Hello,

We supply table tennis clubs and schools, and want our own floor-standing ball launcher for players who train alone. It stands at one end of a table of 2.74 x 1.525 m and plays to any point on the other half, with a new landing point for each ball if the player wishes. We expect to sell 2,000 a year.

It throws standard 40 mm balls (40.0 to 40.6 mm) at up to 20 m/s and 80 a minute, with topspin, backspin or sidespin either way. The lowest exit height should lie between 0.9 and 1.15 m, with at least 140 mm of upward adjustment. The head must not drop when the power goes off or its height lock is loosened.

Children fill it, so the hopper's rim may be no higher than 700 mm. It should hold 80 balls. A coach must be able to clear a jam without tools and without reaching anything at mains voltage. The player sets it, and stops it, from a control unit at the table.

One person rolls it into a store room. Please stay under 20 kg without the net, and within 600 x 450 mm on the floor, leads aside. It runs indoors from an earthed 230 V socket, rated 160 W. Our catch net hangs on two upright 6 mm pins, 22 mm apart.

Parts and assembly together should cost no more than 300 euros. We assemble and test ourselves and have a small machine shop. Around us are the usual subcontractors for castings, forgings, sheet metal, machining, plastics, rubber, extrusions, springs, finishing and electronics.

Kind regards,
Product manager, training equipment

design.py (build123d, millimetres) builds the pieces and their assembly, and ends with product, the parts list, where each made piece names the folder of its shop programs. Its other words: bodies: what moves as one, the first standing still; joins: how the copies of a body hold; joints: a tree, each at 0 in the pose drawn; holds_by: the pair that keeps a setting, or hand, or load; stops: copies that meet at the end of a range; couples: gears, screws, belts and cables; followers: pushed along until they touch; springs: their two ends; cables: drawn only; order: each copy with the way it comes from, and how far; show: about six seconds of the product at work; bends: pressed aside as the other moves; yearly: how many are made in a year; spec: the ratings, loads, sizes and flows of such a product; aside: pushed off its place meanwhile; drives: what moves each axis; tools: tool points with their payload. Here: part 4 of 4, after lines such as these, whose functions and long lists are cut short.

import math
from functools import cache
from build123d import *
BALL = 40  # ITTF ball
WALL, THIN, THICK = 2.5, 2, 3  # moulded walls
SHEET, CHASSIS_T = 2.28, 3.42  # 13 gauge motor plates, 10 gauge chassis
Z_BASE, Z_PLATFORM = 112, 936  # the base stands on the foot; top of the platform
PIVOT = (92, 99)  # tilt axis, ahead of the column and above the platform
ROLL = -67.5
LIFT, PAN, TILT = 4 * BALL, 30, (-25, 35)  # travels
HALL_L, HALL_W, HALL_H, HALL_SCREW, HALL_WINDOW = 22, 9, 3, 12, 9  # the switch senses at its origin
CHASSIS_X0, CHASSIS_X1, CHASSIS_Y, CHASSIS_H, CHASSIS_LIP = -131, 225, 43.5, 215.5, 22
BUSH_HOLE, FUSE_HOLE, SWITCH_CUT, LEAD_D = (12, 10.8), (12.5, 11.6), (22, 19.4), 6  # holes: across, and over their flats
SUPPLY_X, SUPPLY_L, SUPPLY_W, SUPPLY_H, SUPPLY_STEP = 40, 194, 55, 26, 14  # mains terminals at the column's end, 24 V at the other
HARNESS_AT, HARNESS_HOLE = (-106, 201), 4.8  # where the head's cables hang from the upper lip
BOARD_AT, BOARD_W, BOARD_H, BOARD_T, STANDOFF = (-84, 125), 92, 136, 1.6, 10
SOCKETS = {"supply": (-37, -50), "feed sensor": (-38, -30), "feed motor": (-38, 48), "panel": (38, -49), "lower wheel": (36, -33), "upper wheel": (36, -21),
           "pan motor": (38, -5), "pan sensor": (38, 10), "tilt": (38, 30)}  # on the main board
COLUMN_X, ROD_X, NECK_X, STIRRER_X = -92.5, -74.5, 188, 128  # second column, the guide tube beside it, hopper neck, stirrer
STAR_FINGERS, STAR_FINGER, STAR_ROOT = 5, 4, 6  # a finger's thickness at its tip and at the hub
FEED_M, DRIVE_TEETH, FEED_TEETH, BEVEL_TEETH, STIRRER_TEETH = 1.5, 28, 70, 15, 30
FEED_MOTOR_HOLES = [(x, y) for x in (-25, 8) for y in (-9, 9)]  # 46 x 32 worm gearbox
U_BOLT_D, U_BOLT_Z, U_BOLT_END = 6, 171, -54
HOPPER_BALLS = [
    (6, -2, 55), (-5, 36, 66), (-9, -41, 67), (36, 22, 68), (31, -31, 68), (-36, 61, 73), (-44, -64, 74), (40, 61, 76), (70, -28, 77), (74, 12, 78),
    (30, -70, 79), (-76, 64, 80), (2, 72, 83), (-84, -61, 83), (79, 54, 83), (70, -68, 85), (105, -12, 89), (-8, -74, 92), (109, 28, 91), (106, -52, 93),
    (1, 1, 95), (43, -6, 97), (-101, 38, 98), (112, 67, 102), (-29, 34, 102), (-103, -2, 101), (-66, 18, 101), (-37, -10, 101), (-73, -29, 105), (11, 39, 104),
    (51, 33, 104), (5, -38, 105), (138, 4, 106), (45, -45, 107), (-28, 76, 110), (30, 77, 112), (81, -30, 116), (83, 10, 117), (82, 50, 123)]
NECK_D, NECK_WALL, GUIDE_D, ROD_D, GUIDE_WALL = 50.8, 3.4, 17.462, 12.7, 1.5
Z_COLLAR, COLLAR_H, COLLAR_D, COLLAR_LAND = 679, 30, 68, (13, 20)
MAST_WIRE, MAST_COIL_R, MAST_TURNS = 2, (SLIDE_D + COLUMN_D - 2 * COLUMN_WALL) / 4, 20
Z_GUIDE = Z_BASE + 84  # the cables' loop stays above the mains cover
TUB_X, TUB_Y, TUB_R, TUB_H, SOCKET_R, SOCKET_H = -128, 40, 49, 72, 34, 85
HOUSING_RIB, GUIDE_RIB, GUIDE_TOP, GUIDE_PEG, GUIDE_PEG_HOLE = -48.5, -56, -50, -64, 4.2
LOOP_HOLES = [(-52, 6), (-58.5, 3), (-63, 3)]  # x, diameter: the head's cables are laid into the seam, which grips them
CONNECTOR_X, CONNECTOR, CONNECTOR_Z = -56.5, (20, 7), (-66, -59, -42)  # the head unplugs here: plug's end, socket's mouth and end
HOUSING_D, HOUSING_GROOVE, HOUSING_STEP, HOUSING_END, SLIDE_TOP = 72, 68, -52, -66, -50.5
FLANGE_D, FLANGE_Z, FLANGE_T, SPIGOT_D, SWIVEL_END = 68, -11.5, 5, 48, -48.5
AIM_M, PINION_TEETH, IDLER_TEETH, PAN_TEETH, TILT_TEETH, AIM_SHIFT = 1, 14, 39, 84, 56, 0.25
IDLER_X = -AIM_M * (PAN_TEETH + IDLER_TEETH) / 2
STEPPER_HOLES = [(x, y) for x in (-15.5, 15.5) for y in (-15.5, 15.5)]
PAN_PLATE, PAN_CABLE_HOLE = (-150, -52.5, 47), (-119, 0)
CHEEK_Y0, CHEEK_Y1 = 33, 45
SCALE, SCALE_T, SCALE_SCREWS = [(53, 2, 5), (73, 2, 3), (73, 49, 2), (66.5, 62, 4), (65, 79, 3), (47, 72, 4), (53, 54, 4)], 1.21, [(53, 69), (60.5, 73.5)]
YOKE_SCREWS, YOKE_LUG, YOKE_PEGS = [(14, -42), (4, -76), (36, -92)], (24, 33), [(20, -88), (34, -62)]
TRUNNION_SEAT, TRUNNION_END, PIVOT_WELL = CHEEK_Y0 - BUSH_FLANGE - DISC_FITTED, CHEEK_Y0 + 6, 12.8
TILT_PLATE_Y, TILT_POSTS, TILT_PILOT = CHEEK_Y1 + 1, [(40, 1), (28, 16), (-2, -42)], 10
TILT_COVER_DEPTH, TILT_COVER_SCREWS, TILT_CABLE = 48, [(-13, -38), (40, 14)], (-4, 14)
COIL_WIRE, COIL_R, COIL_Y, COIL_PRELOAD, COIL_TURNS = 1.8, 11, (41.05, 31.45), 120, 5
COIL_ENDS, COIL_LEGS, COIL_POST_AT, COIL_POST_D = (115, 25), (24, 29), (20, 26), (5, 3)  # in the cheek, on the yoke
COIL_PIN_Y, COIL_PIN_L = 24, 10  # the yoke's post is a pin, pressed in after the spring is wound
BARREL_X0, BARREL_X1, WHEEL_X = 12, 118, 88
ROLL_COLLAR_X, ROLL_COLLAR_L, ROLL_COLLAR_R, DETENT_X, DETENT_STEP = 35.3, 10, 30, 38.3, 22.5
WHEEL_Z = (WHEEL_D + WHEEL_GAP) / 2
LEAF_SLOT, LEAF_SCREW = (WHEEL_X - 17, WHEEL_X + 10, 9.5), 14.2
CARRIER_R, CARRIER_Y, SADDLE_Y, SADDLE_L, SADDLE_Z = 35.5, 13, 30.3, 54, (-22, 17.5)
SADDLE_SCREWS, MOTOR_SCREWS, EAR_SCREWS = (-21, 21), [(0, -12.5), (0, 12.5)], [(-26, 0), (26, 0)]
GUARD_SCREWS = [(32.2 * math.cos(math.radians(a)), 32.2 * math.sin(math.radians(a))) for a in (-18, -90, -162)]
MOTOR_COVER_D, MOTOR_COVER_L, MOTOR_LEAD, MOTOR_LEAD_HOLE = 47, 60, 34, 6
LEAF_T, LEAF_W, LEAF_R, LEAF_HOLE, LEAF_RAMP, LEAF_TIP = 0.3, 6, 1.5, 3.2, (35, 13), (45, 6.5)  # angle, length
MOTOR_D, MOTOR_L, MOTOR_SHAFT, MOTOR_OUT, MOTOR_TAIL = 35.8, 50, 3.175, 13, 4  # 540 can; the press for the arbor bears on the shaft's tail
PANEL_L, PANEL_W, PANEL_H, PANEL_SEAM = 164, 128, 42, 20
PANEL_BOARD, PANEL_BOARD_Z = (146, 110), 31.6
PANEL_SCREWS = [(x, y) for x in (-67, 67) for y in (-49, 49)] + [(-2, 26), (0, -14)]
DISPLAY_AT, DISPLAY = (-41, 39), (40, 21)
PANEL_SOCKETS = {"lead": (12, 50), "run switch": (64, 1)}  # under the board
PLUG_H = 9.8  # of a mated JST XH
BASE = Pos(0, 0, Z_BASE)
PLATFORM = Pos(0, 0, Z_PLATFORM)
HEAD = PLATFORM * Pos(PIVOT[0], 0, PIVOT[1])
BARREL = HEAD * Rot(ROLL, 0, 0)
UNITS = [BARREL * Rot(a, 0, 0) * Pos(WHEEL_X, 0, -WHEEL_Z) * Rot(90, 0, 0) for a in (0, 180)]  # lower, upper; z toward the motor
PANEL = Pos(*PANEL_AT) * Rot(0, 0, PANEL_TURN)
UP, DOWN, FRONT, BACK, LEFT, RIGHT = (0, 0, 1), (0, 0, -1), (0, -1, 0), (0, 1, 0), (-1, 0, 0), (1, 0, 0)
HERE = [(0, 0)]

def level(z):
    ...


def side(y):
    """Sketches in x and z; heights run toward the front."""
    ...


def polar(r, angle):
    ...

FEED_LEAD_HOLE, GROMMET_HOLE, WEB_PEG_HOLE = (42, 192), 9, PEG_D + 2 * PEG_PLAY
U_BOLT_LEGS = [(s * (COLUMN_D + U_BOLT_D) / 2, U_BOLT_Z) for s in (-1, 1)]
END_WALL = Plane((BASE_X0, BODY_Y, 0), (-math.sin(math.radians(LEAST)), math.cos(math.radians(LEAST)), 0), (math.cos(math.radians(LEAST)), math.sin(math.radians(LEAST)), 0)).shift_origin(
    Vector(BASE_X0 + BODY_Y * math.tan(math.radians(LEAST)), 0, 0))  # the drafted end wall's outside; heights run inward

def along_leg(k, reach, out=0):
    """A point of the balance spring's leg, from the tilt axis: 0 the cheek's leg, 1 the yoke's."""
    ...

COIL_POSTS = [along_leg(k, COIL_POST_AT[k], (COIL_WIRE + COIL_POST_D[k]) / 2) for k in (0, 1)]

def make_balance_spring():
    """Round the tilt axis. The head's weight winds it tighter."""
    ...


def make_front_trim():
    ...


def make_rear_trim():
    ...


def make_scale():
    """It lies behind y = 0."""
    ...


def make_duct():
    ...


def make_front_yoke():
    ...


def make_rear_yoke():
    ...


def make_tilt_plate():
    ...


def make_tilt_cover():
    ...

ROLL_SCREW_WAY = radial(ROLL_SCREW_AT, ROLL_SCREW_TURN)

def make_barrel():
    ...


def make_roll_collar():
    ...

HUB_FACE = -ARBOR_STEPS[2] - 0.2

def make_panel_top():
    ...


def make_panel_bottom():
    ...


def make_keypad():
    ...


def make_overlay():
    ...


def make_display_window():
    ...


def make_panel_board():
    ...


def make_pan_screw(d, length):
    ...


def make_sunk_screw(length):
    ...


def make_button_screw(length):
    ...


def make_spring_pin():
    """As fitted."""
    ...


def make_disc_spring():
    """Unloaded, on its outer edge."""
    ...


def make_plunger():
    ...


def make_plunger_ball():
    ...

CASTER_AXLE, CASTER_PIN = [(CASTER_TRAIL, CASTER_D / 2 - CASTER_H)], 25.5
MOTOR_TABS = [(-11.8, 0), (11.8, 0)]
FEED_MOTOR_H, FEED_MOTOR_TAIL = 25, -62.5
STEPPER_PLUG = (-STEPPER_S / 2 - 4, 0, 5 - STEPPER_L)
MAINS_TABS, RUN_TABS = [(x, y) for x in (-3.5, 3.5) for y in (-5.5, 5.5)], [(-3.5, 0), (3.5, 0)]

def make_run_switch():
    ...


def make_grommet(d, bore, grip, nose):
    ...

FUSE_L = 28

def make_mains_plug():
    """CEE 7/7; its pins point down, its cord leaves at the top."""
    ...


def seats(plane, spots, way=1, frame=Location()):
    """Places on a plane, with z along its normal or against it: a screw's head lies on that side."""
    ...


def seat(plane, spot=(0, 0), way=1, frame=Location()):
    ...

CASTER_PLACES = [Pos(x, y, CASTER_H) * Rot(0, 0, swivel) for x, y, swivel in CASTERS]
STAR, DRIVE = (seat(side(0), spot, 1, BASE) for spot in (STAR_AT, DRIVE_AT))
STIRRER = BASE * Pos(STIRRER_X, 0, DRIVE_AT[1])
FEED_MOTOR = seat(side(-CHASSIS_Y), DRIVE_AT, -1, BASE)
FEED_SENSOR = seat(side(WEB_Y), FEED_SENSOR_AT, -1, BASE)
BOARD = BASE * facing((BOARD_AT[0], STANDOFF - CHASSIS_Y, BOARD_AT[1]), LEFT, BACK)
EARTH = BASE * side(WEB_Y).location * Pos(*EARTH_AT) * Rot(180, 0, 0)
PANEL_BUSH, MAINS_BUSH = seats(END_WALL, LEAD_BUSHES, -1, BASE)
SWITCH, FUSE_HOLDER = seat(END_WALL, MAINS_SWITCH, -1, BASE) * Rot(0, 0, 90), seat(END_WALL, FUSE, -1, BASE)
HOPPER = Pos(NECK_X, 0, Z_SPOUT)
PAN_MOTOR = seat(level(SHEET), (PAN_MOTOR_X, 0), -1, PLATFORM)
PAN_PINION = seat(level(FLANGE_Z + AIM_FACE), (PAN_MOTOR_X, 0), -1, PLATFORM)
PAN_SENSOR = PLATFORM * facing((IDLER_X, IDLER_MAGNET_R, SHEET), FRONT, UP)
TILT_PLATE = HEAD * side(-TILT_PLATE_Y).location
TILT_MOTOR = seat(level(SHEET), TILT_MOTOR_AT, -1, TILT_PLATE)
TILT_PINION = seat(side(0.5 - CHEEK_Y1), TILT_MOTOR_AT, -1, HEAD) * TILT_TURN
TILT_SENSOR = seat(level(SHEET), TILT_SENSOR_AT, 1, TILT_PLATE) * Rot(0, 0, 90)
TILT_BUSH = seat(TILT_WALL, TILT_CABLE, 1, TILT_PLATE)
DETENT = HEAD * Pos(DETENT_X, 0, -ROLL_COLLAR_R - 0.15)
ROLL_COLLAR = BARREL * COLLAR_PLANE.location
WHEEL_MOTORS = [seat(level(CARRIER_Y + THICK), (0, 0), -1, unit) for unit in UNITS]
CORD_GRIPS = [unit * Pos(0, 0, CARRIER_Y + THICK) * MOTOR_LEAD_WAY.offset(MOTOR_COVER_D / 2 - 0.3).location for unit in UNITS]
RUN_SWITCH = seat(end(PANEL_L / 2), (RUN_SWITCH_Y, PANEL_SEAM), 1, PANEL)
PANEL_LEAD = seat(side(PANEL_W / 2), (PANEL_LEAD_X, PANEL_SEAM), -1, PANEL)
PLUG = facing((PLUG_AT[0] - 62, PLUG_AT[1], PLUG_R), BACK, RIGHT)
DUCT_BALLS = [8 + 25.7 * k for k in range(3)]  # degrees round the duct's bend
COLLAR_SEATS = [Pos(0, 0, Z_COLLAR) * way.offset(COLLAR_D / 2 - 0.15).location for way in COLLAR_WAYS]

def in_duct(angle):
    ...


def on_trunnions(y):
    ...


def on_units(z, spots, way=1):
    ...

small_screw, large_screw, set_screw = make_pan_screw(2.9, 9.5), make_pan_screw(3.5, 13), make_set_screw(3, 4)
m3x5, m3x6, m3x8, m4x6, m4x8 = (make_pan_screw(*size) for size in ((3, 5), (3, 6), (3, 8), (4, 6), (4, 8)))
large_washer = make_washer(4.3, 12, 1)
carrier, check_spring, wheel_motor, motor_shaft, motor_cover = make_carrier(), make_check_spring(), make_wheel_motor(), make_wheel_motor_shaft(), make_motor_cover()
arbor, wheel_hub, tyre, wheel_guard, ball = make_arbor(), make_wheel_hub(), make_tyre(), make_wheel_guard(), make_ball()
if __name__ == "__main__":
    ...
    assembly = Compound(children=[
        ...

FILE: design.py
        PLATFORM * make_front_trim(),  # Front trim-1
        PLATFORM * make_rear_trim(),  # Rear trim-1
        PLATFORM * Pos(0, -CHEEK_Y0, 0) * make_scale(),  # Scale-1
        *[place * small_screw for place in seats(side(SCALE_T - CHEEK_Y0), SCALE_SCREWS, -1, PLATFORM)],  # Scale screw
        PLATFORM * make_duct(),  # Duct-1
        HEAD * make_balance_spring(),  # Balance spring-1
        HEAD * make_front_yoke(),  # Front yoke-1
        HEAD * make_rear_yoke(),  # Rear yoke-1
        *[place * make_disc_spring() for place in on_trunnions(TRUNNION_SEAT)],  # Disc spring
        *[place * large_washer for place in on_trunnions(TRUNNION_END)],  # Trunnion washer
        *[place * make_pan_screw(3.5, 9.5) for place in on_trunnions(TRUNNION_END + 1)],  # Trunnion screw
        seat(side(COIL_PIN_Y), COIL_POSTS[1], -1, HEAD) * make_spring_pin(),  # Spring pin-1
        *[place * small_screw for place in seats(side(THIN), YOKE_SCREWS, -1, HEAD) + seats(side(WALL), [YOKE_LUG], -1, HEAD)],  # Yoke screw
        DETENT * make_plunger(),  # Plunger-1
        DETENT * make_plunger_ball(),  # Plunger ball-1
        TILT_PLATE * make_tilt_plate(),  # Tilt plate-1
        *[place * small_screw for place in seats(level(SHEET), TILT_POSTS, 1, TILT_PLATE)],  # Tilt plate screw
        TILT_PLATE * make_tilt_cover(),  # Tilt cover-1
        *[place * m3x5 for place in seats(level(SHEET + THIN), TILT_COVER_SCREWS, 1, TILT_PLATE)],  # Tilt cover screw
        BARREL * make_barrel(),  # Barrel-1
        ROLL_COLLAR * make_roll_collar(),  # Roll collar-1
        ROLL_COLLAR * ROLL_SCREW_WAY.offset(ROLL_COLLAR_R).location * make_sunk_screw(8),  # Roll collar screw-1
        *[unit * Pos(0, WHEEL_Z, 0) * check_spring for unit in UNITS],  # Check spring
        *[place * make_button_screw(4) for place in on_units(NECK_D / 2 + LEAF_T, [(LEAF_SCREW, WHEEL_Z)])],  # Leaf screw
        *[unit * carrier for unit in UNITS],  # Carrier
        *[place * m3x8 for place in on_units(SADDLE_Y, [(x, WHEEL_Z) for x in SADDLE_SCREWS])],  # Carrier screw, thread lock
        *[place * wheel_motor for place in WHEEL_MOTORS],  # Wheel motor
        *[place * motor_shaft for place in WHEEL_MOTORS],  # Wheel motor shaft
        *[place * m3x5 for place in on_units(CARRIER_Y, MOTOR_SCREWS, -1)],  # Wheel motor screw, thread lock
        *[place * motor_cover for place in on_units(CARRIER_Y + THICK, HERE)],  # Motor cover
        *[place * small_screw for place in on_units(CARRIER_Y, EAR_SCREWS, -1)],  # Motor cover screw
        *[place * make_grommet(MOTOR_LEAD_HOLE, 3, THIN + 0.45, 1) for place in CORD_GRIPS],  # Cord grip
        *[unit * arbor for unit in UNITS],  # Arbor
        *[unit * wheel_hub for unit in UNITS],  # Wheel hub
        UNITS[0] * tyre,  # Lower tyre-1
        UNITS[1] * tyre,  # Upper tyre-1
        *[place * large_washer for place in on_units(HUB_FACE, HERE, -1)],  # Wheel washer
        *[place * m4x6 for place in on_units(HUB_FACE - 1, HERE, -1)],  # Wheel screw, thread lock
        *[place * wheel_guard for place in on_units(CARRIER_Y, HERE)],  # Wheel guard
        *[place * small_screw for place in on_units(CARRIER_Y + THICK, GUARD_SCREWS)],  # Guard screw
        PANEL * make_panel_bottom(),  # Panel bottom-1
        PANEL * make_panel_top(),  # Panel top-1
        PANEL * Pos(0, 0, PANEL_BOARD_Z) * make_panel_board(),  # Panel board-1
        PANEL * make_keypad(),  # Keypad-1
        RUN_SWITCH * make_run_switch(),  # Run switch-1
        *[place * small_screw for place in seats(level(PANEL_BOARD_Z - THIN), PANEL_SCREWS, -1, PANEL)],  # Panel screw
        PANEL * Pos(0, 0, PANEL_H) * make_overlay(),  # Overlay-1
        seat(level(PANEL_H), DISPLAY_AT, 1, PANEL) * make_display_window(),  # Display window-1
        PLUG * make_mains_plug(),  # Mains plug-1
        *[HOPPER * Pos(*spot) * ball for spot in HOPPER_BALLS],  # Ball
        *[PLATFORM * Pos(in_duct(angle)) * ball for angle in DUCT_BALLS],  # Queued ball
    ])


# ================================================================ product
def made(folder, material, finish, **more):
    return {"folder": folder, "material": material, "finish": finish, **more}


def bought(name, material, finish, grams, **more):
    return {"bought": name, "material": material, "finish": finish, "grams": grams, **more}


def standard(name, *uses):
    return {use: {"bought": name} for use in uses}


def tapped(spots, depth):
    return [{"male": False, "d": 3, "pitch": 0.5, "from": [x, y, 0], "to": [x, y, -depth]} for x, y in spots]


def copies(name, last, first=1):
    return [f"{name}-{k}" for k in range(first, last + 1)]


def ones(*names):
    return [f"{name}-1" for name in names]


def at(frame, *point):
    return [round(v, 3) for v in (frame * Pos(*point)).position]


def along(frame, direction):
    return [round(v, 6) for v in (frame * Pos(*direction)).position - frame.position]


def hinge(name, on, moves, frame, axis=UP, **more):
    return {"name": name, "type": "hinge", "on": on, "moves": moves, "at": at(frame, 0, 0, 0), "axis": along(frame, axis), **more}


def put(names, way, travel, frame=Location()):
    return {"put": [names] if isinstance(names, str) else names, "from": along(frame, way), "travel": travel}


def lay(name):
    return {"put": [name]}


def group(name, *steps):
    return {"group": name, "steps": list(steps)}


def route(body, frame, *stops):
    """A cable's points on one body, each (x, y, z, direction)."""
    return [[body, at(frame, *stop[:3]), along(frame, Vector(stop[3]).normalized())] for stop in stops]

def cable(d, colour, *routes):
    return {"d": d, "finish": f"{colour} rubber", "through": [stop for stops in routes for stop in stops]}


def socket(name, way=UP, pin=0):
    return route("base", BOARD, (SOCKETS[name][0], SOCKETS[name][1] + pin, BOARD_T + PLUG_H, way))


def in_base(*stops):
    return route("base", BASE, *stops)


def up_the_column(name):
    """From the main board over the saddle, down in a loop that pays out the lift, and up the second column."""
    (x, y), (across, out), (hang_x, hang_z), mouth = HARNESS[name][:2], HARNESS[name][2:], HARNESS_AT, Z_GUIDE - 3
    x, r, hang_y = COLUMN_X + x, LOOP_R - y / 2, CHASSIS_Y - CHASSIS_T - out
    over = in_base((hang_x - LOOP_R, hang_y, hang_z + across - LOOP_R, UP), (hang_x, hang_y, hang_z + across, RIGHT), (hang_x + LOOP_R, hang_y, hang_z + across - LOOP_R, DOWN))
    loop = in_base((x, y + 2 * r, mouth - Z_BASE, DOWN), (x, y + r, mouth - Z_BASE - r, FRONT))
    return socket(name) + over + loop + route("platform", Pos(x, y), (0, 0, mouth, UP), (0, 0, Z_PLATFORM + GUIDE_TOP, UP))


def to_head_socket(name, hole):
    """From the main board up the second column, and from its top over to the head's socket."""
    (x0, y), x1, top = HARNESS[name][:2], hole[0], CONNECTOR_Z[2]
    x0 += COLUMN_X
    return up_the_column(name) + route("platform", PLATFORM, (x0, y, top, UP), ((x0 + x1) / 2, y, top + (x1 - x0) / 2, RIGHT), (x1, 0, top, DOWN))


def out_of_platform(hole):
    return route("platform", PLATFORM, (hole[0], 0, CONNECTOR_Z[0], DOWN), (hole[0], 0, -TUB_H - 2, DOWN))


def into_motor_cover(grip):
    return route("barrel", grip, (-14, 0, 17, RIGHT), (0, 0, 3, DOWN), (0, 0, -4.5, DOWN))


def to_motor_tab(motor, tab):
    x, y = polar(MOTOR_D / 2 + 0.8, 115)
    return route("barrel", motor, (x, y, -MOTOR_LEAD, DOWN), (x, y, 1 - MOTOR_L, DOWN), (x * 0.6 + tab[0] * 0.4, y * 0.6, -MOTOR_L - 4.5, (tab[0] - x, -y, 0)), (tab[0], 1.8, -MOTOR_L - 4.5, FRONT))


def switch_tab(k, way):
    return route("base", SWITCH, (*MAINS_TABS[k], -18.6, way))


def supply_terminal(hand, y, way):
    """hand -1 is the mains end, 1 the 24 V end."""
    return in_base((SUPPLY_X + hand * (SUPPLY_L - SUPPLY_STEP) / 2, y, CHASSIS_T + SUPPLY_STEP, way))


def down_the_duct(angle):
    """A queued ball's way in from the muzzle, from its place outward."""
    points = [*(in_duct(angle + (90 - angle) * k / 6) for k in range(7)), Vector(PIVOT[0] + BARREL_X1 + BALL, 0, PIVOT[1])]
    return [[round(v, 3) for v in b - a] for a, b in zip(points, points[1:])]


GREY, BLACK, BRIGHT, ORANGE = "#5f7f80 plastic", "black plastic", "aluminium", "#f58220 plastic"
CASTER, STEPPER = "braked furniture castor, twin wheels 50, stem M10 x 15, 40 kg", "NEMA 17 stepper motor with socket, 42 x 40, D shaft 5, 0.42 N m, 1.7 A"
WHEEL_MOTOR, WORM_MOTOR = "small brushed DC motor 540, 24 V, 9000 rpm, with cooling fan, push-on tabs and suppression capacitors", "worm gear motor JGY-370, 24 V, 60 rpm, 0.28 N m, D shaft 6"
BEARING, PLUNGER = "thin section bearing 50 x 65 x 7, radial, 6.1 kN", "ball plunger 6 x 14, smooth body, steel, 7 to 14 N"
CONNECTOR_NAME = "latching wire-to-wire connector, 12-pole, pitch 3, 5 A, for a panel"
SIDES = ["lower", "upper"]
FEED_LEAD_END = (50, -53, 187, (1, 0, -0.8))  # where its two cores part
LOOP_R = 18  # of the cables' loop under the second column
PANEL_COIL = [(polar(80, -90 * k)[0] - 490, polar(80, -90 * k)[1] - 180, LEAD_D / 2 + 1.65 * k, (*polar(1, -90 * k - 90), 0)) for k in range(36)]  # the panel's lead is 5 m long
HARNESS = {"tilt": (2.8, 0, -3, 12), "lower wheel": (0, -4.6, -3.5, 5.5), "upper wheel": (0, 4.6, 1, 4.5),  # x and y in the second column; across and out in the saddle
           "pan motor": (-3.6, 2, 3.5, 13), "pan sensor": (-3.8, -2, 4, 8.5)}


def unit_steps(k):
    """One wheel with its motor, k = 1 below and 2 above."""
    unit, two, three = UNITS[k - 1], (2 * k, 2 * k - 1), (3 * k, 3 * k - 2)
    return [
        put(f"Check spring-{k}", UP, 15, unit),
        put(f"Leaf screw-{k}", UP, 8, unit),
        group(f"{SIDES[k - 1]} motor", {"put": [f"Wheel motor-{k}", f"Wheel motor shaft-{k}"]}, put(f"Arbor-{k}", DOWN, 15, unit), put(f"Carrier-{k}", DOWN, 45, unit),
              put(copies("Wheel motor screw, thread lock", *two), DOWN, 10, unit), put(f"Motor cover-{k}", UP, 65, unit), put(copies("Motor cover screw", *two), DOWN, 12, unit),
              put(f"Cord grip-{k}", UP, 8, CORD_GRIPS[k - 1])),
        put(f"@{SIDES[k - 1]} motor", UP, 45, unit),
        put(copies("Carrier screw, thread lock", *two), UP, 12, unit),
        group(f"{SIDES[k - 1]} wheel", lay(f"Wheel hub-{k}"), put(f"{SIDES[k - 1].title()} tyre-1", UP, 25, unit)),
        put(f"@{SIDES[k - 1]} wheel", DOWN, 40, unit),
        put(f"Wheel washer-{k}", DOWN, 5, unit),
        put(f"Wheel screw, thread lock-{k}", DOWN, 12, unit),
        put(f"Wheel guard-{k}", DOWN, 35, unit),
        put(copies("Guard screw", *three), UP, 12, unit)]


product = {
    "name": "Two-wheel table tennis robot 989-H",
    "yearly": 2000,
    "pieces": {
        "Foot frame": made("foot_frame", "mild steel S235", "black paint"),
        "Foot": made("foot", "PP-GF30", BLACK),
        "Chassis": made("chassis", "galvanised steel DX51D", "zinc steel"),
        "Column seat": made("column_seat", "galvanised steel DX51D", "zinc steel"),
        "Mains cover": made("mains_cover", "ABS V0", BLACK),
        "Body": made("body", "ABS V0", BLACK),
        "Front cover": made("front_cover", "ABS V0", GREY),
        "Rear cover": made("rear_cover", "ABS V0", GREY),
        "Insert ring": made("insert_ring", "ABS", "white plastic"),
        "Insert lens": made("insert_lens", "acrylic", "#7f86c8 plastic"),
        "Deck": made("deck", "ABS", BLACK),
        "Feed channel": made("feed_channel", "ABS", BLACK),
        "Feed guard": made("feed_guard", "PC", "clear"),
        "Feed wheel": made("feed_wheel", "TPU", "white rubber"),
        "Feed gear": made("feed_gear", "PBT-GF30", BLACK),
        "Drive gear": made("drive_gear", "PA6", "#e8e0c8 plastic"),
        "Stirrer gear": made("stirrer_gear", "acetal (POM)", "white plastic"),
        "Feed shaft": made("feed_shaft", "stainless steel 303", "stainless steel"),
        "Stirrer shaft": made("stirrer_shaft", "stainless steel 303", "stainless steel"),
        "Stirring bar": made("stirring_bar", "stainless steel 304", "stainless steel"),
        "Neck": made("neck", "aluminium 6063-T6", BRIGHT),
        "Hopper": made("hopper", "ABS", "#5f7f80 paint", inside="#f6e6d0 plastic"),
        "Hopper rim": made("hopper_rim", "ABS", BLACK),
        "Lower column": made("lower_column", "aluminium 6063-T6", BRIGHT),
        "Upper column": made("upper_column", "aluminium 6063-T6", BRIGHT),
        "Slide tube": made("slide_tube", "aluminium 6063-T6", BRIGHT),
        "Second column": made("second_column", "aluminium 6063-T6", BRIGHT),
        "Guide tube": made("guide_tube", "aluminium 6063-T6", BRIGHT),
        "Funnel": made("funnel", "ABS", "white plastic"),
        "Collar": made("collar", "aluminium A380", BRIGHT),
        "Swivel housing": made("swivel_housing", "aluminium 6061-T6", BRIGHT),
        "Swivel": made("swivel", "aluminium 6061-T6", BRIGHT),
        "Bearing spacer": made("bearing_spacer", "aluminium 6061-T6", BRIGHT),
        "Front platform": made("front_platform", "ABS", BLACK),
        "Rear platform": made("rear_platform", "ABS", BLACK),
        "Pan plate": made("pan_plate", "galvanised steel DX51D", "zinc steel"),
        "Pinion": made("pinion", "acetal (POM)", "white plastic"),
        "Idler": made("idler", "PA6", "#e8e0c8 plastic"),
        "Pan sector": made("pan_sector", "acetal (POM)", BLACK),
        "Rear housing": made("rear_housing", "ABS", GREY),
        "Vented cap": made("vented_cap", "ABS", GREY),
        "Turntable": made("turntable", "PA6-GF30", BLACK),
        "Front cheek": made("front_cheek", "PA6-GF30", BLACK),
        "Rear cheek": made("rear_cheek", "PA6-GF30", BLACK),
        "Front trim": made("front_trim", "ABS", "chrome"),
        "Rear trim": made("rear_trim", "ABS", "chrome"),
        "Scale": made("scale", "aluminium 5052-H32", BRIGHT),
        "Duct": made("duct", "stainless steel 304", "stainless steel", flexible=True),
        "Balance spring": made("balance_spring", "spring steel", "spring steel"),
        "Mast spring": made("mast_spring", "spring steel", "spring steel"),
        "Front yoke": made("front_yoke", "PA6-GF30", BLACK),
        "Rear yoke": made("rear_yoke", "PA6-GF30", BLACK),
        "Tilt plate": made("tilt_plate", "galvanised steel DX51D", "zinc steel"),
        "Tilt cover": made("tilt_cover", "ABS", BLACK),
        "Barrel": made("barrel", "aluminium 6063-T6", BRIGHT),
        "Roll collar": made("roll_collar", "acetal (POM)", BLACK),
        "Check spring": made("check_spring", "stainless spring steel 301", "stainless steel", flexible=True),
        "Carrier": made("carrier", "PA6-GF30", BLACK),
        "Motor cover": made("motor_cover", "ABS", BLACK),
        "Wheel guard": made("wheel_guard", "PC", "clear"),
        "Arbor": made("arbor", "brass C360", "brass"),
        "Wheel hub": made("wheel_hub", "PA6", ORANGE),
        "Lower tyre": made("tyre", "foam", "#d8283c rubber"),
        "Upper tyre": made("tyre", "foam", "#f0702a rubber"),
        "Panel bottom": made("panel_bottom", "ABS", BLACK),
        "Panel top": made("panel_top", "ABS", BLACK),
        "Keypad": made("keypad", "silicone", "#f58a3c rubber"),
        "Overlay": made("overlay", "PET", "#8f9ab4 plastic"),
        "Display window": made("display_window", "PC", "clear"),
        "Main board": made("main_board", "FR4", "green"),
        "Panel board": made("panel_board", "FR4", "green"),
        "Caster stem": bought(CASTER, "zinc steel", "zinc steel", 23.3, threads=[{"male": True, "d": 10, "pitch": 1.5, "from": [0, 0, 0], "to": [0, 0, 15]}]),
        "Caster hood": bought(CASTER, "PA6", BLACK, 30.6),
        "Caster wheels": bought(CASTER, "PA6", BLACK, 34.6),
        "Power supply": bought("slim enclosed power supply 230 V to 24 V 200 W, fanless, 194 x 55 x 26", "aluminium", "aluminium", 470),
        "Mains switch": bought("snap-in mains rocker switch, 2-pole, 250 V 6 A, 21 x 24", "PA66", BLACK, 6.5),
        "Fuse holder": bought("snap-in panel fuse holder 5 x 20, hole 12.5 with flats, with fuse T 2 A 250 V", "PA66", BLACK, 6),
        "Lead bush": bought("strain relief bushing, hole 12 x 10.8, round cord 6, for walls to 2.5", "PA6", BLACK, 1.3),
        "Grommet": bought("snap-in cable grommet, hole 9, for sheet to 3.5", "PA6", BLACK, 0.3),
        "Cord grip": bought("snap-in cord grip, hole 6, round cord 3, for walls to 2", "PA6", BLACK, 0.15),
        "Tube bush": bought("ribbed end bush for tube of bore 14.5", "PA6", BLACK, 0.35),
        "Cable saddle": bought("snap-in cable saddle 15 x 17, hole 4.8, for sheet to 3.5", "PA66", "white plastic", 0.55),
        "Head socket": bought(CONNECTOR_NAME, "PA66", BLACK, 2.6),
        "Head plug": bought(CONNECTOR_NAME, "PA66", BLACK, 2.2),
        "U-bolt": bought("U-bolt M6 for tube 60.3", "mild steel", "zinc steel", 47,
                         threads=[{"male": True, "d": U_BOLT_D, "pitch": 1, "from": [x, U_BOLT_END, 0], "to": [x, U_BOLT_END + 20, 0]} for x, _ in U_BOLT_LEGS]),
        "Brake ring": bought("O-ring 48 x 3, NBR 70, PTFE-coated", "rubber NBR", "black rubber", 1.4),
        "Snap ring": bought("flat snap ring for a shaft of 50, 2.3 x 1.5", "spring steel", "blackened steel", 4.2, flexible=True),
        "Spring pin": bought("slotted spring pin ISO 13337 3 x 10, light duty, 3.5 kN", "spring steel", "oiled spring steel", 0.16, flexible=True),
        "Disc spring": bought("disc spring DIN 2093 C, 16 x 8.2 x 0.4, 154 N", "spring steel 51CrV4", "blackened steel", 0.47, flexible=True),
        **{name: bought(f"knurled thumb screw M4 x {length}, with collar, head 16 x 9.5", "stainless steel 303", "stainless steel", grams,
                        threads=[{"male": True, "d": 4, "pitch": 0.7, "from": [0, 0, 0], "to": [0, 0, -length]}]) for name, length, grams in (("Feed guard screw", 8, 8.7), ("Rear cover screw", 20, 9.9))},
        "Earth lock washer": bought("spring lock washer M4, DIN 127 B, 4.1 x 7.6 x 0.9", "zinc steel", "zinc steel", 0.19),
        **{name: bought("large washer ISO7093 M4, 12 x 1", "mild steel", "zinc steel", 0.77) for name in ("Wheel washer", "Trunnion washer")},
        "Earth terminal": bought("earth ring terminal M4, crimped, 1.5 mm2", "copper, tinned", "tin", 0.64),
        "Feed motor": bought(WORM_MOTOR, "zinc alloy", "zinc alloy", 147, threads=tapped(FEED_MOTOR_HOLES, 5)),
        "Feed motor shaft": bought(WORM_MOTOR, "steel", "steel", 8.6),
        "Stepper": bought(STEPPER, "laminated steel", "black paint", 276, threads=tapped(STEPPER_HOLES, 4.5)),
        "Stepper shaft": bought(STEPPER, "stainless steel 303", "ground steel", 4.1),
        "Wheel motor": bought(WHEEL_MOTOR, "steel", "zinc steel", 155.3, threads=tapped(MOTOR_SCREWS, 3)),
        "Wheel motor shaft": bought(WHEEL_MOTOR, "steel", "steel", 4.1),
        "Hall switch": bought("flat Hall switch 5 V, open collector, on at 3.5 mT, 22 x 9 x 3", "PBT", BLACK, 1.5),
        "Bearing outer ring": bought(BEARING, "bearing steel", "ground steel", 30.5),
        "Bearing inner ring": bought(BEARING, "bearing steel", "ground steel", 20.7),
        **{name: bought("flanged sintered bush 8 x 12 x 8, flange 16 x 2", "sintered bronze", "bronze", 4.48) for name in ("Feed bush", "Stirrer bush", "Tilt bush")},
        "Plunger": bought(PLUNGER, "mild steel", "blackened steel", 2.36),
        "Plunger ball": bought(PLUNGER, "hardened steel", "hardened steel", 0.175),
        "Idler pin, thread lock": bought("shoulder screw 6 x 12, M5, ISO 7379, 12.9", "alloy steel 12.9", "blackened steel", 6.4, threads=[{"male": True, "d": 5, "pitch": 0.8, "from": [0, 0, -2.4], "to": [0, 0, -9.5]}]),
        "Mains plug": bought("earthed mains plug CEE 7/7, 10 A, moulded on its cord of 3 x 0.75 mm2", "PVC", BLACK, 140),
        **{name: bought("table tennis ball 40 mm", "ABS", "#ffa022 plastic", 2.7, prop=True) for name in ("Ball", "Queued ball")},
        **standard("SWITCH rocker", "Run switch"),
        **standard("CLINCH M5", "Idler nut"),
        **standard("ISO7089 M5", "Idler washer"),
        **standard("ISO7089 M3", "Feed motor washer"),
        **standard("ISO10642 M3x8", "Roll collar screw"),
        **standard("STANDOFF M3x10", "Standoff"),
        **standard("DIN6799 6", "Feed clip", "Stirrer clip"),
        **standard("MAGNET 5x2", "Feed magnet", "Pan magnet", "Tilt magnet"),
        **standard("ISO4762 M5x16", "Foot bolt, thread lock"),
        **standard("ISO4762 M5x20", "Pinch screw"),
        **standard("ISO4762 M4x6", "Key screw"),
        **standard("ISO7380 M3x4", "Leaf screw"),
        **standard("ISO7040 M6", "U-bolt nut"),
        **standard("INSERT M4x6", "Channel insert"),
        **standard("ISO4026 M3x4", "Drive set screw", "Stirrer set screw", "Pinion set screw"),
        **standard("ISO4026 M4x5", "Bar screw, thread lock"),
        **standard("ISO7045 M3x5", "Supply screw", "Tilt cover screw", "Wheel motor screw, thread lock"),
        **standard("ISO7045 M3x6", "Board screw", "Neck screw", "Hopper screw", "Hall screw", "Stepper screw, thread lock"),
        **standard("ISO7045 M3x8", "Feed motor screw, thread lock", "Carrier screw, thread lock"),
        **standard("ISO7045 M3x25", "Turntable screw"),
        **standard("ISO7045 M4x6", "Earth screw", "Mains cover screw", "Deck screw", "Channel screw", "Seat screw", "Stop screw, thread lock", "Wheel screw, thread lock"),
        **standard("ISO7045 M4x8", "Collar screw, thread lock"),
        **standard("TAPPING 3.5x9.5", "Trunnion screw"),
        **standard("TAPPING 3.5x13", "Front cover screw", "Platform screw", "Lug screw", "Housing screw"),
        **standard("TAPPING 2.9x9.5", "Pan plate screw", "Cap screw", "Cheek screw", "Scale screw", "Yoke screw", "Tilt plate screw", "Motor cover screw", "Guard screw", "Panel screw"),
    },
    "bodies": {
        "base": ["Foot frame-1"],
        **{f"caster {k}": [f"Caster hood-{k}"] for k in range(1, 5)},
        **{f"caster wheels {k}": [f"Caster wheels-{k}"] for k in range(1, 5)},
        "feed rotor": ones("Feed motor shaft", "Drive gear", "Drive set screw"),
        "feed wheel": ones("Feed shaft", "Feed wheel", "Feed gear") + copies("Feed clip", 2) + copies("Feed magnet", STAR_FINGERS),
        "stirrer": ones("Stirrer shaft", "Stirrer clip", "Stirrer gear", "Stirrer set screw", "Stirring bar", "Bar screw, thread lock"),
        "platform": ones("Funnel", "Brake ring", "Slide tube", "Upper column", "Second column", "Guide tube", "Swivel housing", "Bearing spacer", "Front platform", "Rear platform", "Lug screw", "Pan plate",
                         "Head socket", "Head plug", "Stepper", "Idler pin, thread lock", "Idler washer", "Idler nut", "Rear housing", "Vented cap") + ["Hall switch-2", "Hall screw-2"] + copies("Tube bush", 2) + copies("Bearing outer ring", 2) + copies("Platform screw", 3)
        + copies("Key screw", 2) + copies("Pan plate screw", 2) + copies("Stepper screw, thread lock", 4) + copies("Housing screw", 2) + copies("Cap screw", 2),
        "pan rotor": ones("Stepper shaft", "Pinion", "Pinion set screw"),
        "idler": ones("Idler", "Pan magnet"),
        "arm": ones("Swivel", "Snap ring", "Pan sector", "Turntable", "Front cheek", "Rear cheek", "Tilt magnet", "Front trim", "Rear trim", "Scale", "Duct", "Balance spring") + copies("Bearing inner ring", 2)
        + copies("Turntable screw", 4) + copies("Cheek screw", 4) + copies("Tilt bush", 2) + copies("Scale screw", 2) + copies("Queued ball", len(DUCT_BALLS)),
        "head": ones("Front yoke", "Rear yoke", "Spring pin", "Plunger", "Tilt plate", "Tilt cover") + ["Stepper-2", "Hall switch-3", "Hall screw-3", "Lead bush-4"] + copies("Yoke screw", 4) + copies("Stepper screw, thread lock", 7, 5)
        + copies("Disc spring", 2) + copies("Trunnion washer", 2) + copies("Trunnion screw", 2) + copies("Tilt plate screw", 3) + copies("Tilt cover screw", 2),
        "tilt rotor": ["Stepper shaft-2", "Pinion-2", "Pinion set screw-2"],
        "detent ball": ["Plunger ball-1"],
        "barrel": ones("Barrel", "Roll collar", "Roll collar screw") + [copy for name in ("Check spring", "Leaf screw", "Carrier", "Wheel motor", "Motor cover", "Cord grip", "Wheel guard") for copy in copies(name, 2)]
        + copies("Carrier screw, thread lock", 4) + copies("Wheel motor screw, thread lock", 4) + copies("Motor cover screw", 4) + copies("Guard screw", 6),
        **{f"{name} wheel": [f"{name.title()} tyre-1", *(f"{piece}-{k}" for piece in ("Wheel motor shaft", "Arbor", "Wheel hub", "Wheel washer", "Wheel screw, thread lock"))] for k, name in enumerate(SIDES, 1)},
    },
    "joins": [
        *([standoff, "Chassis-1", "press"] for standoff in copies("Standoff", 4)),
        *([part, "Body-1", "snap"] for part in ("Lead bush-1", "Lead bush-2", "Mains switch-1", "Fuse holder-1")),
        ["Cable saddle-1", "Chassis-1", "snap"], ["Snap ring-1", "Swivel-1", "snap"], ["Spring pin-1", "Rear yoke-1", "press"],
        ["Grommet-1", "Chassis-1", "snap"], ["Insert ring-1", "Front cover-1", "glue"], ["Insert lens-1", "Front cover-1", "glue"], ["Hopper rim-1", "Hopper-1", "glue"],
        *([part, "Feed channel-1", "press"] for part in copies("Feed bush", 2) + copies("Channel insert", 3)),
        *([part, "Deck-1", "press"] for part in copies("Stirrer bush", 2)),
        *([part, "Feed gear-1", "glue"] for part in copies("Feed magnet", STAR_FINGERS)),
        *([part, "Second column-1", "press"] for part in copies("Tube bush", 2)),
        ["Idler nut-1", "Pan plate-1", "press"], ["Lead bush-4", "Tilt cover-1", "snap"], *([f"Cord grip-{k}", f"Motor cover-{k}", "snap"] for k in (1, 2)),
        ["Funnel-1", "Slide tube-1", "glue"], ["Slide tube-1", "Swivel housing-1", "glue"], ["Upper column-1", "Swivel housing-1", "glue"],
        *([ring, "Swivel housing-1", "press"] for ring in copies("Bearing outer ring", 2)),
        *([ring, "Swivel-1", "press"] for ring in copies("Bearing inner ring", 2)),
        ["Pan magnet-1", "Idler-1", "glue"], ["Tilt magnet-1", "Front cheek-1", "glue"],
        ["Tilt bush-1", "Front cheek-1", "press"], ["Tilt bush-2", "Rear cheek-1", "press"], ["Front trim-1", "Front cheek-1", "glue"], ["Rear trim-1", "Rear cheek-1", "glue"],
        ["Duct-1", "Turntable-1", "glue"],
        *([f"Arbor-{k}", f"Wheel motor shaft-{k}", "press"] for k in (1, 2)),
        ["Lower tyre-1", "Wheel hub-1", "glue"], ["Upper tyre-1", "Wheel hub-2", "glue"],
        ["Overlay-1", "Panel top-1", "glue"], ["Display window-1", "Panel top-1", "glue"],
    ],
    "joints": [
        {"name": "height", "type": "slide", "on": "base", "moves": "platform", "at": [0, 0, Z_COLLAR], "axis": UP, "range": [0, LIFT], "holds_by": ["Collar-1", "Slide tube-1"]},
        # The controller limits pan and tilt. Beyond that the pan sector meets ribs in the platform, the head meets the platform, and the tilt pinion its sector's blind end.
        hinge("pan", "platform", "arm", PLATFORM, range=[-PAN, PAN]),
        hinge("tilt", "arm", "head", HEAD, FRONT, range=list(TILT)),
        hinge("roll", "head", "barrel", HEAD, RIGHT, range=[-90 - ROLL, 90 - ROLL], holds_by=["Plunger ball-1", "Roll collar-1"]),
        *(hinge(f"{name} wheel", "barrel", f"{name} wheel", unit, DOWN) for name, unit in zip(SIDES, UNITS)),
        hinge("feed", "base", "feed wheel", STAR, DOWN),
        hinge("feed rotor", "base", "feed rotor", DRIVE, DOWN),
        hinge("stirrer", "base", "stirrer", STIRRER),
        hinge("idler", "platform", "idler", PLATFORM * Pos(IDLER_X, 0, FLANGE_Z)),
        hinge("pan rotor", "platform", "pan rotor", PAN_PINION, DOWN),
        hinge("tilt rotor", "head", "tilt rotor", TILT_PINION, DOWN),
        {"name": "detent", "type": "slide", "on": "head", "moves": "detent ball", "at": at(DETENT, 0, 0, 0), "axis": DOWN, "range": [0, 1]},
        *(hinge(f"caster {k}", "base", f"caster {k}", place) for k, place in enumerate(CASTER_PLACES, 1)),
        *(hinge(f"caster wheels {k}", f"caster {k}", f"caster wheels {k}", seat(side(0), CASTER_AXLE[0], 1, place)) for k, place in enumerate(CASTER_PLACES, 1)),
    ],
    "stops": [
        {"joint": "height", "at": 0, "between": ["Upper column-1", "Collar-1"]},
        {"joint": "height", "at": LIFT, "between": ["Funnel-1", "Stop screw, thread lock-1"]},
        *({"joint": "roll", "at": way * 90 - ROLL, "between": ["Roll collar-1", "Rear yoke-1"]} for way in (-1, 1)),
    ],
    "couples": [
        {"follows": "feed rotor", "drive": "feed", "ratio": -FEED_TEETH / DRIVE_TEETH, "between": ["Drive gear-1", "Feed gear-1"]},
        {"follows": "stirrer", "drive": "feed rotor", "ratio": BEVEL_TEETH / STIRRER_TEETH, "between": ["Stirrer gear-1", "Drive gear-1"]},
        {"follows": "idler", "drive": "pan", "ratio": -PAN_TEETH / IDLER_TEETH, "between": ["Idler-1", "Pan sector-1"]},
        {"follows": "pan rotor", "drive": "idler", "ratio": -IDLER_TEETH / PINION_TEETH, "between": ["Pinion-1", "Idler-1"]},
        {"follows": "tilt rotor", "drive": "tilt", "ratio": TILT_TEETH / PINION_TEETH, "between": ["Pinion-2", "Front cheek-1"]},
    ],
    "followers": [{"joint": "detent", "between": ["Plunger ball-1", "Roll collar-1"], "toward": -1}],
    "springs": [{"copy": "Balance spring-1", **{word: [body, at(HEAD, along_leg(k, COIL_LEGS[k])[0], COIL_Y[k], along_leg(k, COIL_LEGS[k])[1])] for k, (word, body) in enumerate((("from", "arm"), ("to", "head")))}},
                {"copy": "Mast spring-1", "from": ["base", at(Location(), -MAST_COIL_R, 0, Z_COLLAR + COLLAR_LAND[1])], "to": ["platform", at(PLATFORM, -MAST_COIL_R, 0, HOUSING_END)]}],
    "bends": [["Duct-1", "Front yoke-1"], ["Duct-1", "Rear yoke-1"],  # the duct's last turn is hooked behind the yoke's teeth and follows the head
              *([f"Disc spring-{k}", f"Tilt bush-{k}"] for k in (1, 2))],
    "drives": [
        {"joint": "pan", "by": ["Stepper-1", "Stepper shaft-1"], "rated": 1.1, "peak": 1.4, "speed": 100},
        {"joint": "tilt", "by": ["Stepper-2", "Stepper shaft-2"], "rated": 0.8, "peak": 1, "speed": 90},
        {"joint": "feed", "by": ["Feed motor-1", "Feed motor shaft-1"], "rated": 0.65, "peak": 1.3, "speed": 144},
        *({"joint": f"{name} wheel", "by": [f"Wheel motor-{k}", f"Wheel motor shaft-{k}"], "rated": 0.028, "peak": 0.06, "speed": 48000} for k, name in enumerate(SIDES, 1)),
    ],
    "tools": [{"on": "Barrel-1", "at": at(HEAD, WHEEL_X, 0, 0), "payload_kg": 0.0027}],
    # Mains 230 V: plug, fuse in the live core, two-pole switch, supply, all under the mains cover. The earth core ends on the chassis' own screw.
    # +24 V, 8.4 A, from the supply through a fuse of 7 A on the main board, 6.3 A at the most, feeds: each wheel motor by a MOSFET (1.4 A, chopped at 2.6 A by a comparator),
    # the feed motor by a DRV8871 (0.15 A, limited to 0.32 A), and the pan and tilt stepper by an A4988 each with a heat sink (1.5 A at the peak of a phase).
    # +5 V, 0.5 A, from the main board's converter, feeds its controller; one resettable fuse leads it to the three Hall switches, another to the panel.
    # The panel's lead carries 5 V, ground, two serial lines and the run switch, which cuts all five drivers. The thick cable serves tilt motor and tilt switch.
    # With the drivers cut, a two-pole relay on the main board falls, and its closed contacts short each wheel motor through 10 ohms.
    # The controller knows each shot by the pulse of current at the wheels' shunts. Before the head is lowered, it turns the feed back, and the queue runs down into the hopper's neck.
    # The second column's cables are drawn through with bare contacts, and get their plug housings after. The head's three end in one plug inside the platform.
    "cables": [
        cable(LEAD_D, "black", route("base", PLUG, (0, 0, 62, UP)), route("base", Location(), (-426, -17, 3, (1, 0.3, 0)), (-320, 16, 22, (1, 0.1, 0.55))), in_base((-196, 16, 34, (1, 0, 1))),
              route("base", MAINS_BUSH, (0, 0, 8, DOWN), (0, 0, -10, DOWN))),
        cable(2, "brown", route("base", MAINS_BUSH, (0, 0, -10, DOWN)), in_base((-102, 19, 34, DOWN)), route("base", FUSE_HOLDER, (0, -2.5, -FUSE_L, UP))),
        cable(2, "brown", route("base", FUSE_HOLDER, (0, 2.5, -FUSE_L, DOWN)), in_base((-101, 4, 22, FRONT)), switch_tab(2, UP)),
        cable(2, "blue", route("base", MAINS_BUSH, (0, 0, -10, DOWN)), in_base((-108, 2, 38, (0, -1, -0.4))), switch_tab(3, UP)),
        cable(2, "brown", switch_tab(0, DOWN), in_base((-60, -9, 30, RIGHT)), supply_terminal(-1, -2, DOWN)),
        cable(2, "blue", switch_tab(1, DOWN), in_base((-60, -17, 30, RIGHT)), supply_terminal(-1, -10, DOWN)),
        cable(2, "green", route("base", MAINS_BUSH, (0, 0, -10, DOWN)), in_base((-116, 2, 47, (0.6, -1, 0)), (-96, -20, 47, (1, -0.3, 0)), (-70, -30, 47, FRONT)), route("base", EARTH, (17, 0, 2.15, LEFT))),
        cable(2, "green", route("base", EARTH, (17, 0, 2.15, RIGHT)), in_base((-64, -24, 42, (0.4, 1, -0.2)), (-54, 0, 34, (0.4, 1, -0.7))), supply_terminal(-1, 6, DOWN)),
        *(cable(2, colour, supply_terminal(1, 4 * hand, UP), in_base((128, -16, 37 + 1.3 * hand, FRONT), (108, -33, 36 + 1.3 * hand, LEFT), (0, -33, 36 + 1.3 * hand, LEFT), (-17, -28 + 1.3 * hand, 55, UP),
                                                                      (-34, -10, 74 + 2 * hand, (-1, 0.3, 0.2))), socket("supply", DOWN, 2 * hand)) for colour, hand in (("red", 1), ("black", -1))),
        cable(2.5, "grey", socket("feed sensor"), in_base((-35, -12, 94, RIGHT), (-16, -28, 90, (1, -0.7, -0.2)), (12, -35, 84, (1, 0, -0.2)), (60, -37, 74, RIGHT)), route("base", FEED_SENSOR, (5.5 - HALL_L, 0, HALL_H / 2, RIGHT))),
        cable(3, "black", socket("feed motor"), in_base((-44, -12, 185, UP), (-28, -27, 199, (1, -0.8, 0.2)), (0, -35, 200, RIGHT), (31, -28, 196, (1, 0, -0.3)), (FEED_LEAD_HOLE[0], -38, FEED_LEAD_HOLE[1], FRONT),
                                                        (FEED_LEAD_HOLE[0], -46, FEED_LEAD_HOLE[1], FRONT), FEED_LEAD_END)),
        *(cable(1.2, colour, in_base(FEED_LEAD_END), route("base", FEED_MOTOR, (FEED_MOTOR_TAIL - 3, -z, -10.8, (1, 0.5, -0.4)))) for colour, z in (("red", 8), ("black", -8))),
        cable(2.5, "grey", socket("panel"), in_base((-114, -10, 68, DOWN)), route("base", PANEL_BUSH, (0, 0, -10, UP))),
        cable(LEAD_D, "black", route("base", PANEL_BUSH, (0, 0, -10, UP), (0, 0, 8, UP)),
              route("base", Location(), (-213, -22, 136, (-1, -0.2, -1.4)), (-330, -72, 12, (-1, -0.5, -0.15)), *PANEL_COIL,
                    (-400, -104, 52, (1, 0, -0.4)), (-330, -116, 16, (1, -0.4, 0.1))), route("base", PANEL_LEAD, (0, 0, 8, DOWN), (0, 0, -10, DOWN))),
        cable(2.5, "grey", route("base", PANEL_LEAD, (0, 0, -10, DOWN)), route("base", PANEL, (4, 42, 10, RIGHT), (*PANEL_SOCKETS["lead"], PANEL_BOARD_Z - PLUG_H, UP))),
        *(cable(1.5, "red", route("base", RUN_SWITCH, (*tab, -17.1, DOWN)), route("base", PANEL, (54, 12 + tab[0], 13, (0, -0.6, -1)),
                                                                                     (PANEL_SOCKETS["run switch"][0], PANEL_SOCKETS["run switch"][1] + tab[0] * 0.36, PANEL_BOARD_Z - PLUG_H, UP))) for tab in RUN_TABS),
        cable(3.5, "black", up_the_column("pan motor"), route("platform", PLATFORM, (-105, 6, -25, (-1, -0.2, 0.8)), (PAN_CABLE_HOLE[0] - 1, -2, -2, UP), (-134, -1, 24, UP)), route("platform", PAN_MOTOR, (*STEPPER_PLUG, RIGHT))),
        cable(2.5, "grey", up_the_column("pan sensor"), route("platform", PLATFORM, (-104, -3, -25, (-1, 0.3, 0.8)), (PAN_CABLE_HOLE[0], 2.5, -2, UP), (-117, 20, 12, BACK), (-80, 40, 8, RIGHT)),
              route("platform", PAN_SENSOR, (5.5 - HALL_L, 0, HALL_H / 2, RIGHT))),
        *(cable(hole[1], "black", to_head_socket(name, hole)) for name, hole in zip(("tilt", "lower wheel", "upper wheel"), LOOP_HOLES)),
        cable(6, "black", out_of_platform(LOOP_HOLES[0]), route("platform", Location(), (-26, -38, 836, (1, -0.6, -0.3))), route("arm", Location(), (56, -54, 824, RIGHT)),
              route("head", Location(), (122, -58, 905, UP)), route("head", TILT_BUSH, (0, 0, 8, DOWN), (0, 0, -11, DOWN))),
        cable(3.5, "grey", route("head", TILT_BUSH, (0, 0, -11, DOWN)), route("head", TILT_PLATE, (-11, -27, 28, UP)), route("head", TILT_MOTOR, (*STEPPER_PLUG, RIGHT))),
        cable(2.5, "grey", route("head", TILT_BUSH, (0, 0, -11, DOWN)), route("head", TILT_PLATE, (-7, -29, 8, (-1, 1, -0.7))), route("head", TILT_SENSOR, (5.5 - HALL_L, 0, HALL_H / 2, RIGHT))),
        cable(3, "black", out_of_platform(LOOP_HOLES[1]), route("platform", Location(), (2, -52, 802, (1, -0.4, -1))),
              route("arm", Location(), (91, -60, 747, RIGHT), (159, -66, 886, UP)), into_motor_cover(CORD_GRIPS[0])),
        cable(3, "black", out_of_platform(LOOP_HOLES[2]), route("platform", Location(), (-62, 38, 790, (0.2, 0.3, -1)), (0, 48, 762, RIGHT)),
              route("arm", Location(), (85, 48, 833, UP), (92, 56, 919, (0.3, 0.3, 1))), into_motor_cover(CORD_GRIPS[1])),
        *(cable(1.2, colour, to_motor_tab(motor, tab)) for motor in WHEEL_MOTORS for colour, tab in zip(("red", "black"), MOTOR_TABS)),
    ],
    "order": [
        lay("Foot frame-1"),
        *(put([f"Caster {part}-{k}" for part in ("stem", "hood", "wheels")], DOWN, 20) for k in range(1, 5)),
        put("Foot-1", UP, 60),
        group("chassis", lay("Chassis-1"), put(copies("Standoff", 4), FRONT, 10),
              put(ones("Feed motor", "Feed motor shaft"), FRONT, 20), put(copies("Feed motor washer", 4), BACK, 10), put(copies("Feed motor screw, thread lock", 4), BACK, 10), put("Drive gear-1", BACK, 15), put("Drive set screw-1", RIGHT, 8),
              put("Hall switch-1", BACK, 10), put("Hall screw-1", BACK, 10), put("Earth terminal-1", BACK, 10), put("Earth lock washer-1", BACK, 10), put("Earth screw-1", BACK, 10), put("Grommet-1", BACK, 10),
              put("Column seat-1", BACK, 10), put(copies("Seat screw", 2), BACK, 10), put("Cable saddle-1", FRONT, 10)),
        put("@chassis", UP, 20),
        put(copies("Foot bolt, thread lock", 4), DOWN, 20),
        put("Power supply-1", UP, 25),
        {"put": copies("Supply screw", 2), "path": [[0, 0, 35], [0, 70, 0]]},
        put("Body-1", FRONT, 110),
        put(["Lead bush-1", "Lead bush-2", "Mains switch-1", "Fuse holder-1"], DOWN, 32, END_WALL.location),
        group("front cover", lay("Front cover-1"), put("Insert lens-1", FRONT, 10), put("Insert ring-1", FRONT, 10)),
        put("Main board-1", BACK, 85),
        put(copies("Board screw", 4), BACK, 85),
        group("deck", lay("Deck-1"), put("Stirrer bush-1", DOWN, 10), put("Stirrer bush-2", UP, 10)),
        put("@deck", UP, 20),
        put("Deck screw-1", UP, 60),
        {"put": ["Stirrer gear-1"], "path": [[0, 12, 0], [0, 0, -20], [0, 70, 0]]},
        group("stirrer", lay("Stirrer shaft-1"), put("Stirrer clip-1", LEFT, 12)),
        put("@stirrer", UP, 110),
        {"put": ["Stirrer set screw-1"], "path": [[30, 0, 0], [0, 60, 0]]},
        group("feed unit", lay("Feed channel-1"), put(copies("Channel insert", 3), BACK, 10), put("Feed bush-1", BACK, 10), put("Feed bush-2", FRONT, 10), put("Feed shaft-1", FRONT, 45), put("Feed wheel-1", BACK, 15),
              put("Feed gear-1", FRONT, 15), put(copies("Feed magnet", STAR_FINGERS), FRONT, 8), put(copies("Feed clip", 2), RIGHT, 12)),
        put("@feed unit", BACK, 95),
        put(copies("Channel screw", 3), BACK, 45),
        put(ones("Lower column", "Neck"), UP, 125),
        put("U-bolt-1", BACK, 100),
        put([*copies("U-bolt nut", 2), "Neck screw-1"], FRONT, 25),
        put("Feed guard-1", BACK, 50),
        put(copies("Feed guard screw", 3), BACK, 15),
        group("hopper", lay("Hopper-1"), put("Hopper rim-1", UP, 20)),
        put("@hopper", UP, 80),
        put("Hopper screw-1", FRONT, 10),
        put("Stirring bar-1", RIGHT, 20),
        put("Bar screw, thread lock-1", UP, 10),
        group("swivel", lay("Swivel-1"), put(["Bearing outer ring-1", "Bearing inner ring-1"], DOWN, 30), put("Bearing spacer-1", DOWN, 25), put(["Bearing outer ring-2", "Bearing inner ring-2"], DOWN, 15),
              put("Snap ring-1", DOWN, 5)),
        group("telescope", lay("Slide tube-1"), put("Funnel-1", DOWN, 20), put("Brake ring-1", DOWN, 20), put("Collar-1", UP, 220), put("Mast spring-1", UP, 200), put("Upper column-1", UP, 200), put("Swivel housing-1", UP, 20),
              put("@swivel", UP, 35), put("Key screw-1", FRONT, 10), put("Key screw-2", BACK, 10)),
        put("@telescope", UP, 440),
        put("Pinch screw-1", LEFT, 25),
        *(put(f"Collar screw, thread lock-{k}", UP, 12, place) for k, place in enumerate(COLLAR_SEATS, 1)),
        group("second column", lay("Second column-1"), put("Tube bush-1", DOWN, 12), put("Tube bush-2", UP, 12)),
        put("@second column", UP, 200),

        put("Guide tube-1", UP, 200),
        put("Stop screw, thread lock-1", BACK, 10),
        put("Pan sector-1", UP, 20),
        put("Front platform-1", FRONT, 60),
        put(ones("Head socket", "Head plug"), BACK, 15),
        put("Rear platform-1", BACK, 60),
        put(copies("Platform screw", 3), BACK, 65),
        put("Lug screw-1", FRONT, 15),
        group("idler", lay("Idler-1"), put("Pan magnet-1", UP, 5)),
        group("pan drive", lay("Pan plate-1"), put("Idler nut-1", UP, 5), put(ones("Stepper", "Stepper shaft"), UP, 30), put(copies("Stepper screw, thread lock", 4), DOWN, 10), put("Pinion-1", DOWN, 20), put("Pinion set screw-1", RIGHT, 6),
              put("Idler washer-1", DOWN, 5), put("@idler", DOWN, 25), put("Idler pin, thread lock-1", DOWN, 25), put("Hall switch-2", UP, 10), put("Hall screw-2", UP, 10)),
        {"put": ["@pan drive"], "path": [[-12, 0, 0], [0, 0, 30]]},
        put(copies("Pan plate screw", 2), UP, 12),
        group("hood", lay("Rear housing-1"), put("Vented cap-1", UP, 10), put(copies("Cap screw", 2), DOWN, 12)),
        put("@hood", UP, 50),
        put(copies("Housing screw", 2), DOWN, 35),
        group("barrel", lay("Barrel-1"), put("Roll collar-1", LEFT, 40), put("Roll collar screw-1", UP, 12, ROLL_COLLAR * ROLL_SCREW_WAY.location), *unit_steps(1), *unit_steps(2)),
        group("head", lay("Front yoke-1"), put(ones("Plunger", "Plunger ball"), BACK, 10), {**put("@barrel", BACK, 40), "aside": {"Plunger ball-1": [0, 0, -1]}},
              put("Duct-1", BACK, 40), put("Rear yoke-1", BACK, 40), put(copies("Yoke screw", 4), BACK, 25), put("Disc spring-1", FRONT, 12), put("Disc spring-2", BACK, 12)),
        group("front cheek", lay("Front cheek-1"), put("Tilt bush-1", BACK, 10), put("Tilt magnet-1", FRONT, 5), put("Front trim-1", FRONT, 8), put("Scale-1", BACK, 8), put(copies("Scale screw", 2), BACK, 12)),
        group("rear cheek", lay("Rear cheek-1"), put("Tilt bush-2", FRONT, 10), put("Balance spring-1", FRONT, 15), put("Rear trim-1", BACK, 8)),
        group("tilt drive", lay("Tilt plate-1"), put("Hall switch-3", FRONT, 10), put("Hall screw-3", FRONT, 10), put(["Stepper-2", "Stepper shaft-2"], FRONT, 30),
              put(copies("Stepper screw, thread lock", 7, 5), BACK, 10), put("Pinion-2", BACK, 25), put("Pinion set screw-2", RIGHT, 6, TILT_PINION)),
        # Each cheek is screwed to its trunnion with the spring slack. Once they stand on the turntable's pegs, the spring's free leg is drawn round and the pin is pressed in behind it.
        group("arm", lay("@head"), put("@front cheek", FRONT, 20), put("Trunnion washer-1", FRONT, 10), put("Trunnion screw-1", FRONT, 18),
              put("@rear cheek", BACK, 20), put("Trunnion washer-2", BACK, 10), put("Trunnion screw-2", BACK, 18),
              put("Turntable-1", DOWN, 15), put(copies("Cheek screw", 4), DOWN, 12), put("Spring pin-1", BACK, 25)),
        put("@arm", UP, 20),
        put(copies("Turntable screw", 4), UP, 30),
        put("@tilt drive", FRONT, 30),
        put(copies("Tilt plate screw", 3), FRONT, 12),
        group("tilt cover", lay("Tilt cover-1"), put("Lead bush-4", UP, 12, TILT_BUSH)),
        put("@tilt cover", FRONT, 50),
        put(copies("Tilt cover screw", 2), FRONT, 50),
        put("@front cover", FRONT, 40),
        put(copies("Front cover screw", 4), BACK, 100),
        put("Mains cover-1", BACK, 95),
        put(copies("Mains cover screw", 2), BACK, 10),
        put("Rear cover-1", BACK, 20),
        put(copies("Rear cover screw", 4), BACK, 25),
        group("panel", lay("Panel top-1"), put("Keypad-1", DOWN, 25), put("Panel board-1", DOWN, 20), put(["Run switch-1", "Lead bush-3"], DOWN, 15), put("Panel bottom-1", DOWN, 20),
              put(copies("Panel screw", 6), DOWN, 40), put("Overlay-1", UP, 5), put("Display window-1", UP, 5)),
        put("@panel", UP, 20),
        put("Mains plug-1", UP, 20),
        *({"put": [f"Queued ball-{k}"], "path": down_the_duct(angle)} for k, angle in enumerate(DUCT_BALLS, 1)),  # in use the star wheel pushes them up the column
        *({"put": [f"Ball-{k}"], "path": [[0, 0, 152 - z], [-x / 8, -y / 8, 0], [0, 0, 50]]} for z, k, x, y in sorted((z, k, x, y) for k, (x, y, z) in enumerate(HOPPER_BALLS, 1))),
    ],
    "show": [
        {"move": {"height": LIFT / 2, "roll": -ROLL}, "seconds": 1.2},
        {"move": {"pan": -25, "tilt": 20, "feed": 360 / STAR_FINGERS, "lower wheel": 1440, "upper wheel": 2160}, "seconds": 1.4},
        {"move": {"pan": 25, "tilt": -15, "feed": 720 / STAR_FINGERS, "lower wheel": 2880, "upper wheel": 4320}, "seconds": 1.6},
        {"move": {"pan": 0, "tilt": 0, "feed": 1080 / STAR_FINGERS, "lower wheel": 4320, "upper wheel": 6480}, "seconds": 1.2},
        {"move": {"height": 0, "roll": 0}, "seconds": 1},
    ],
    "spec": {"grams": 19000, "volts": 230, "watts": 160},  # the mass is an estimate, without the net
}
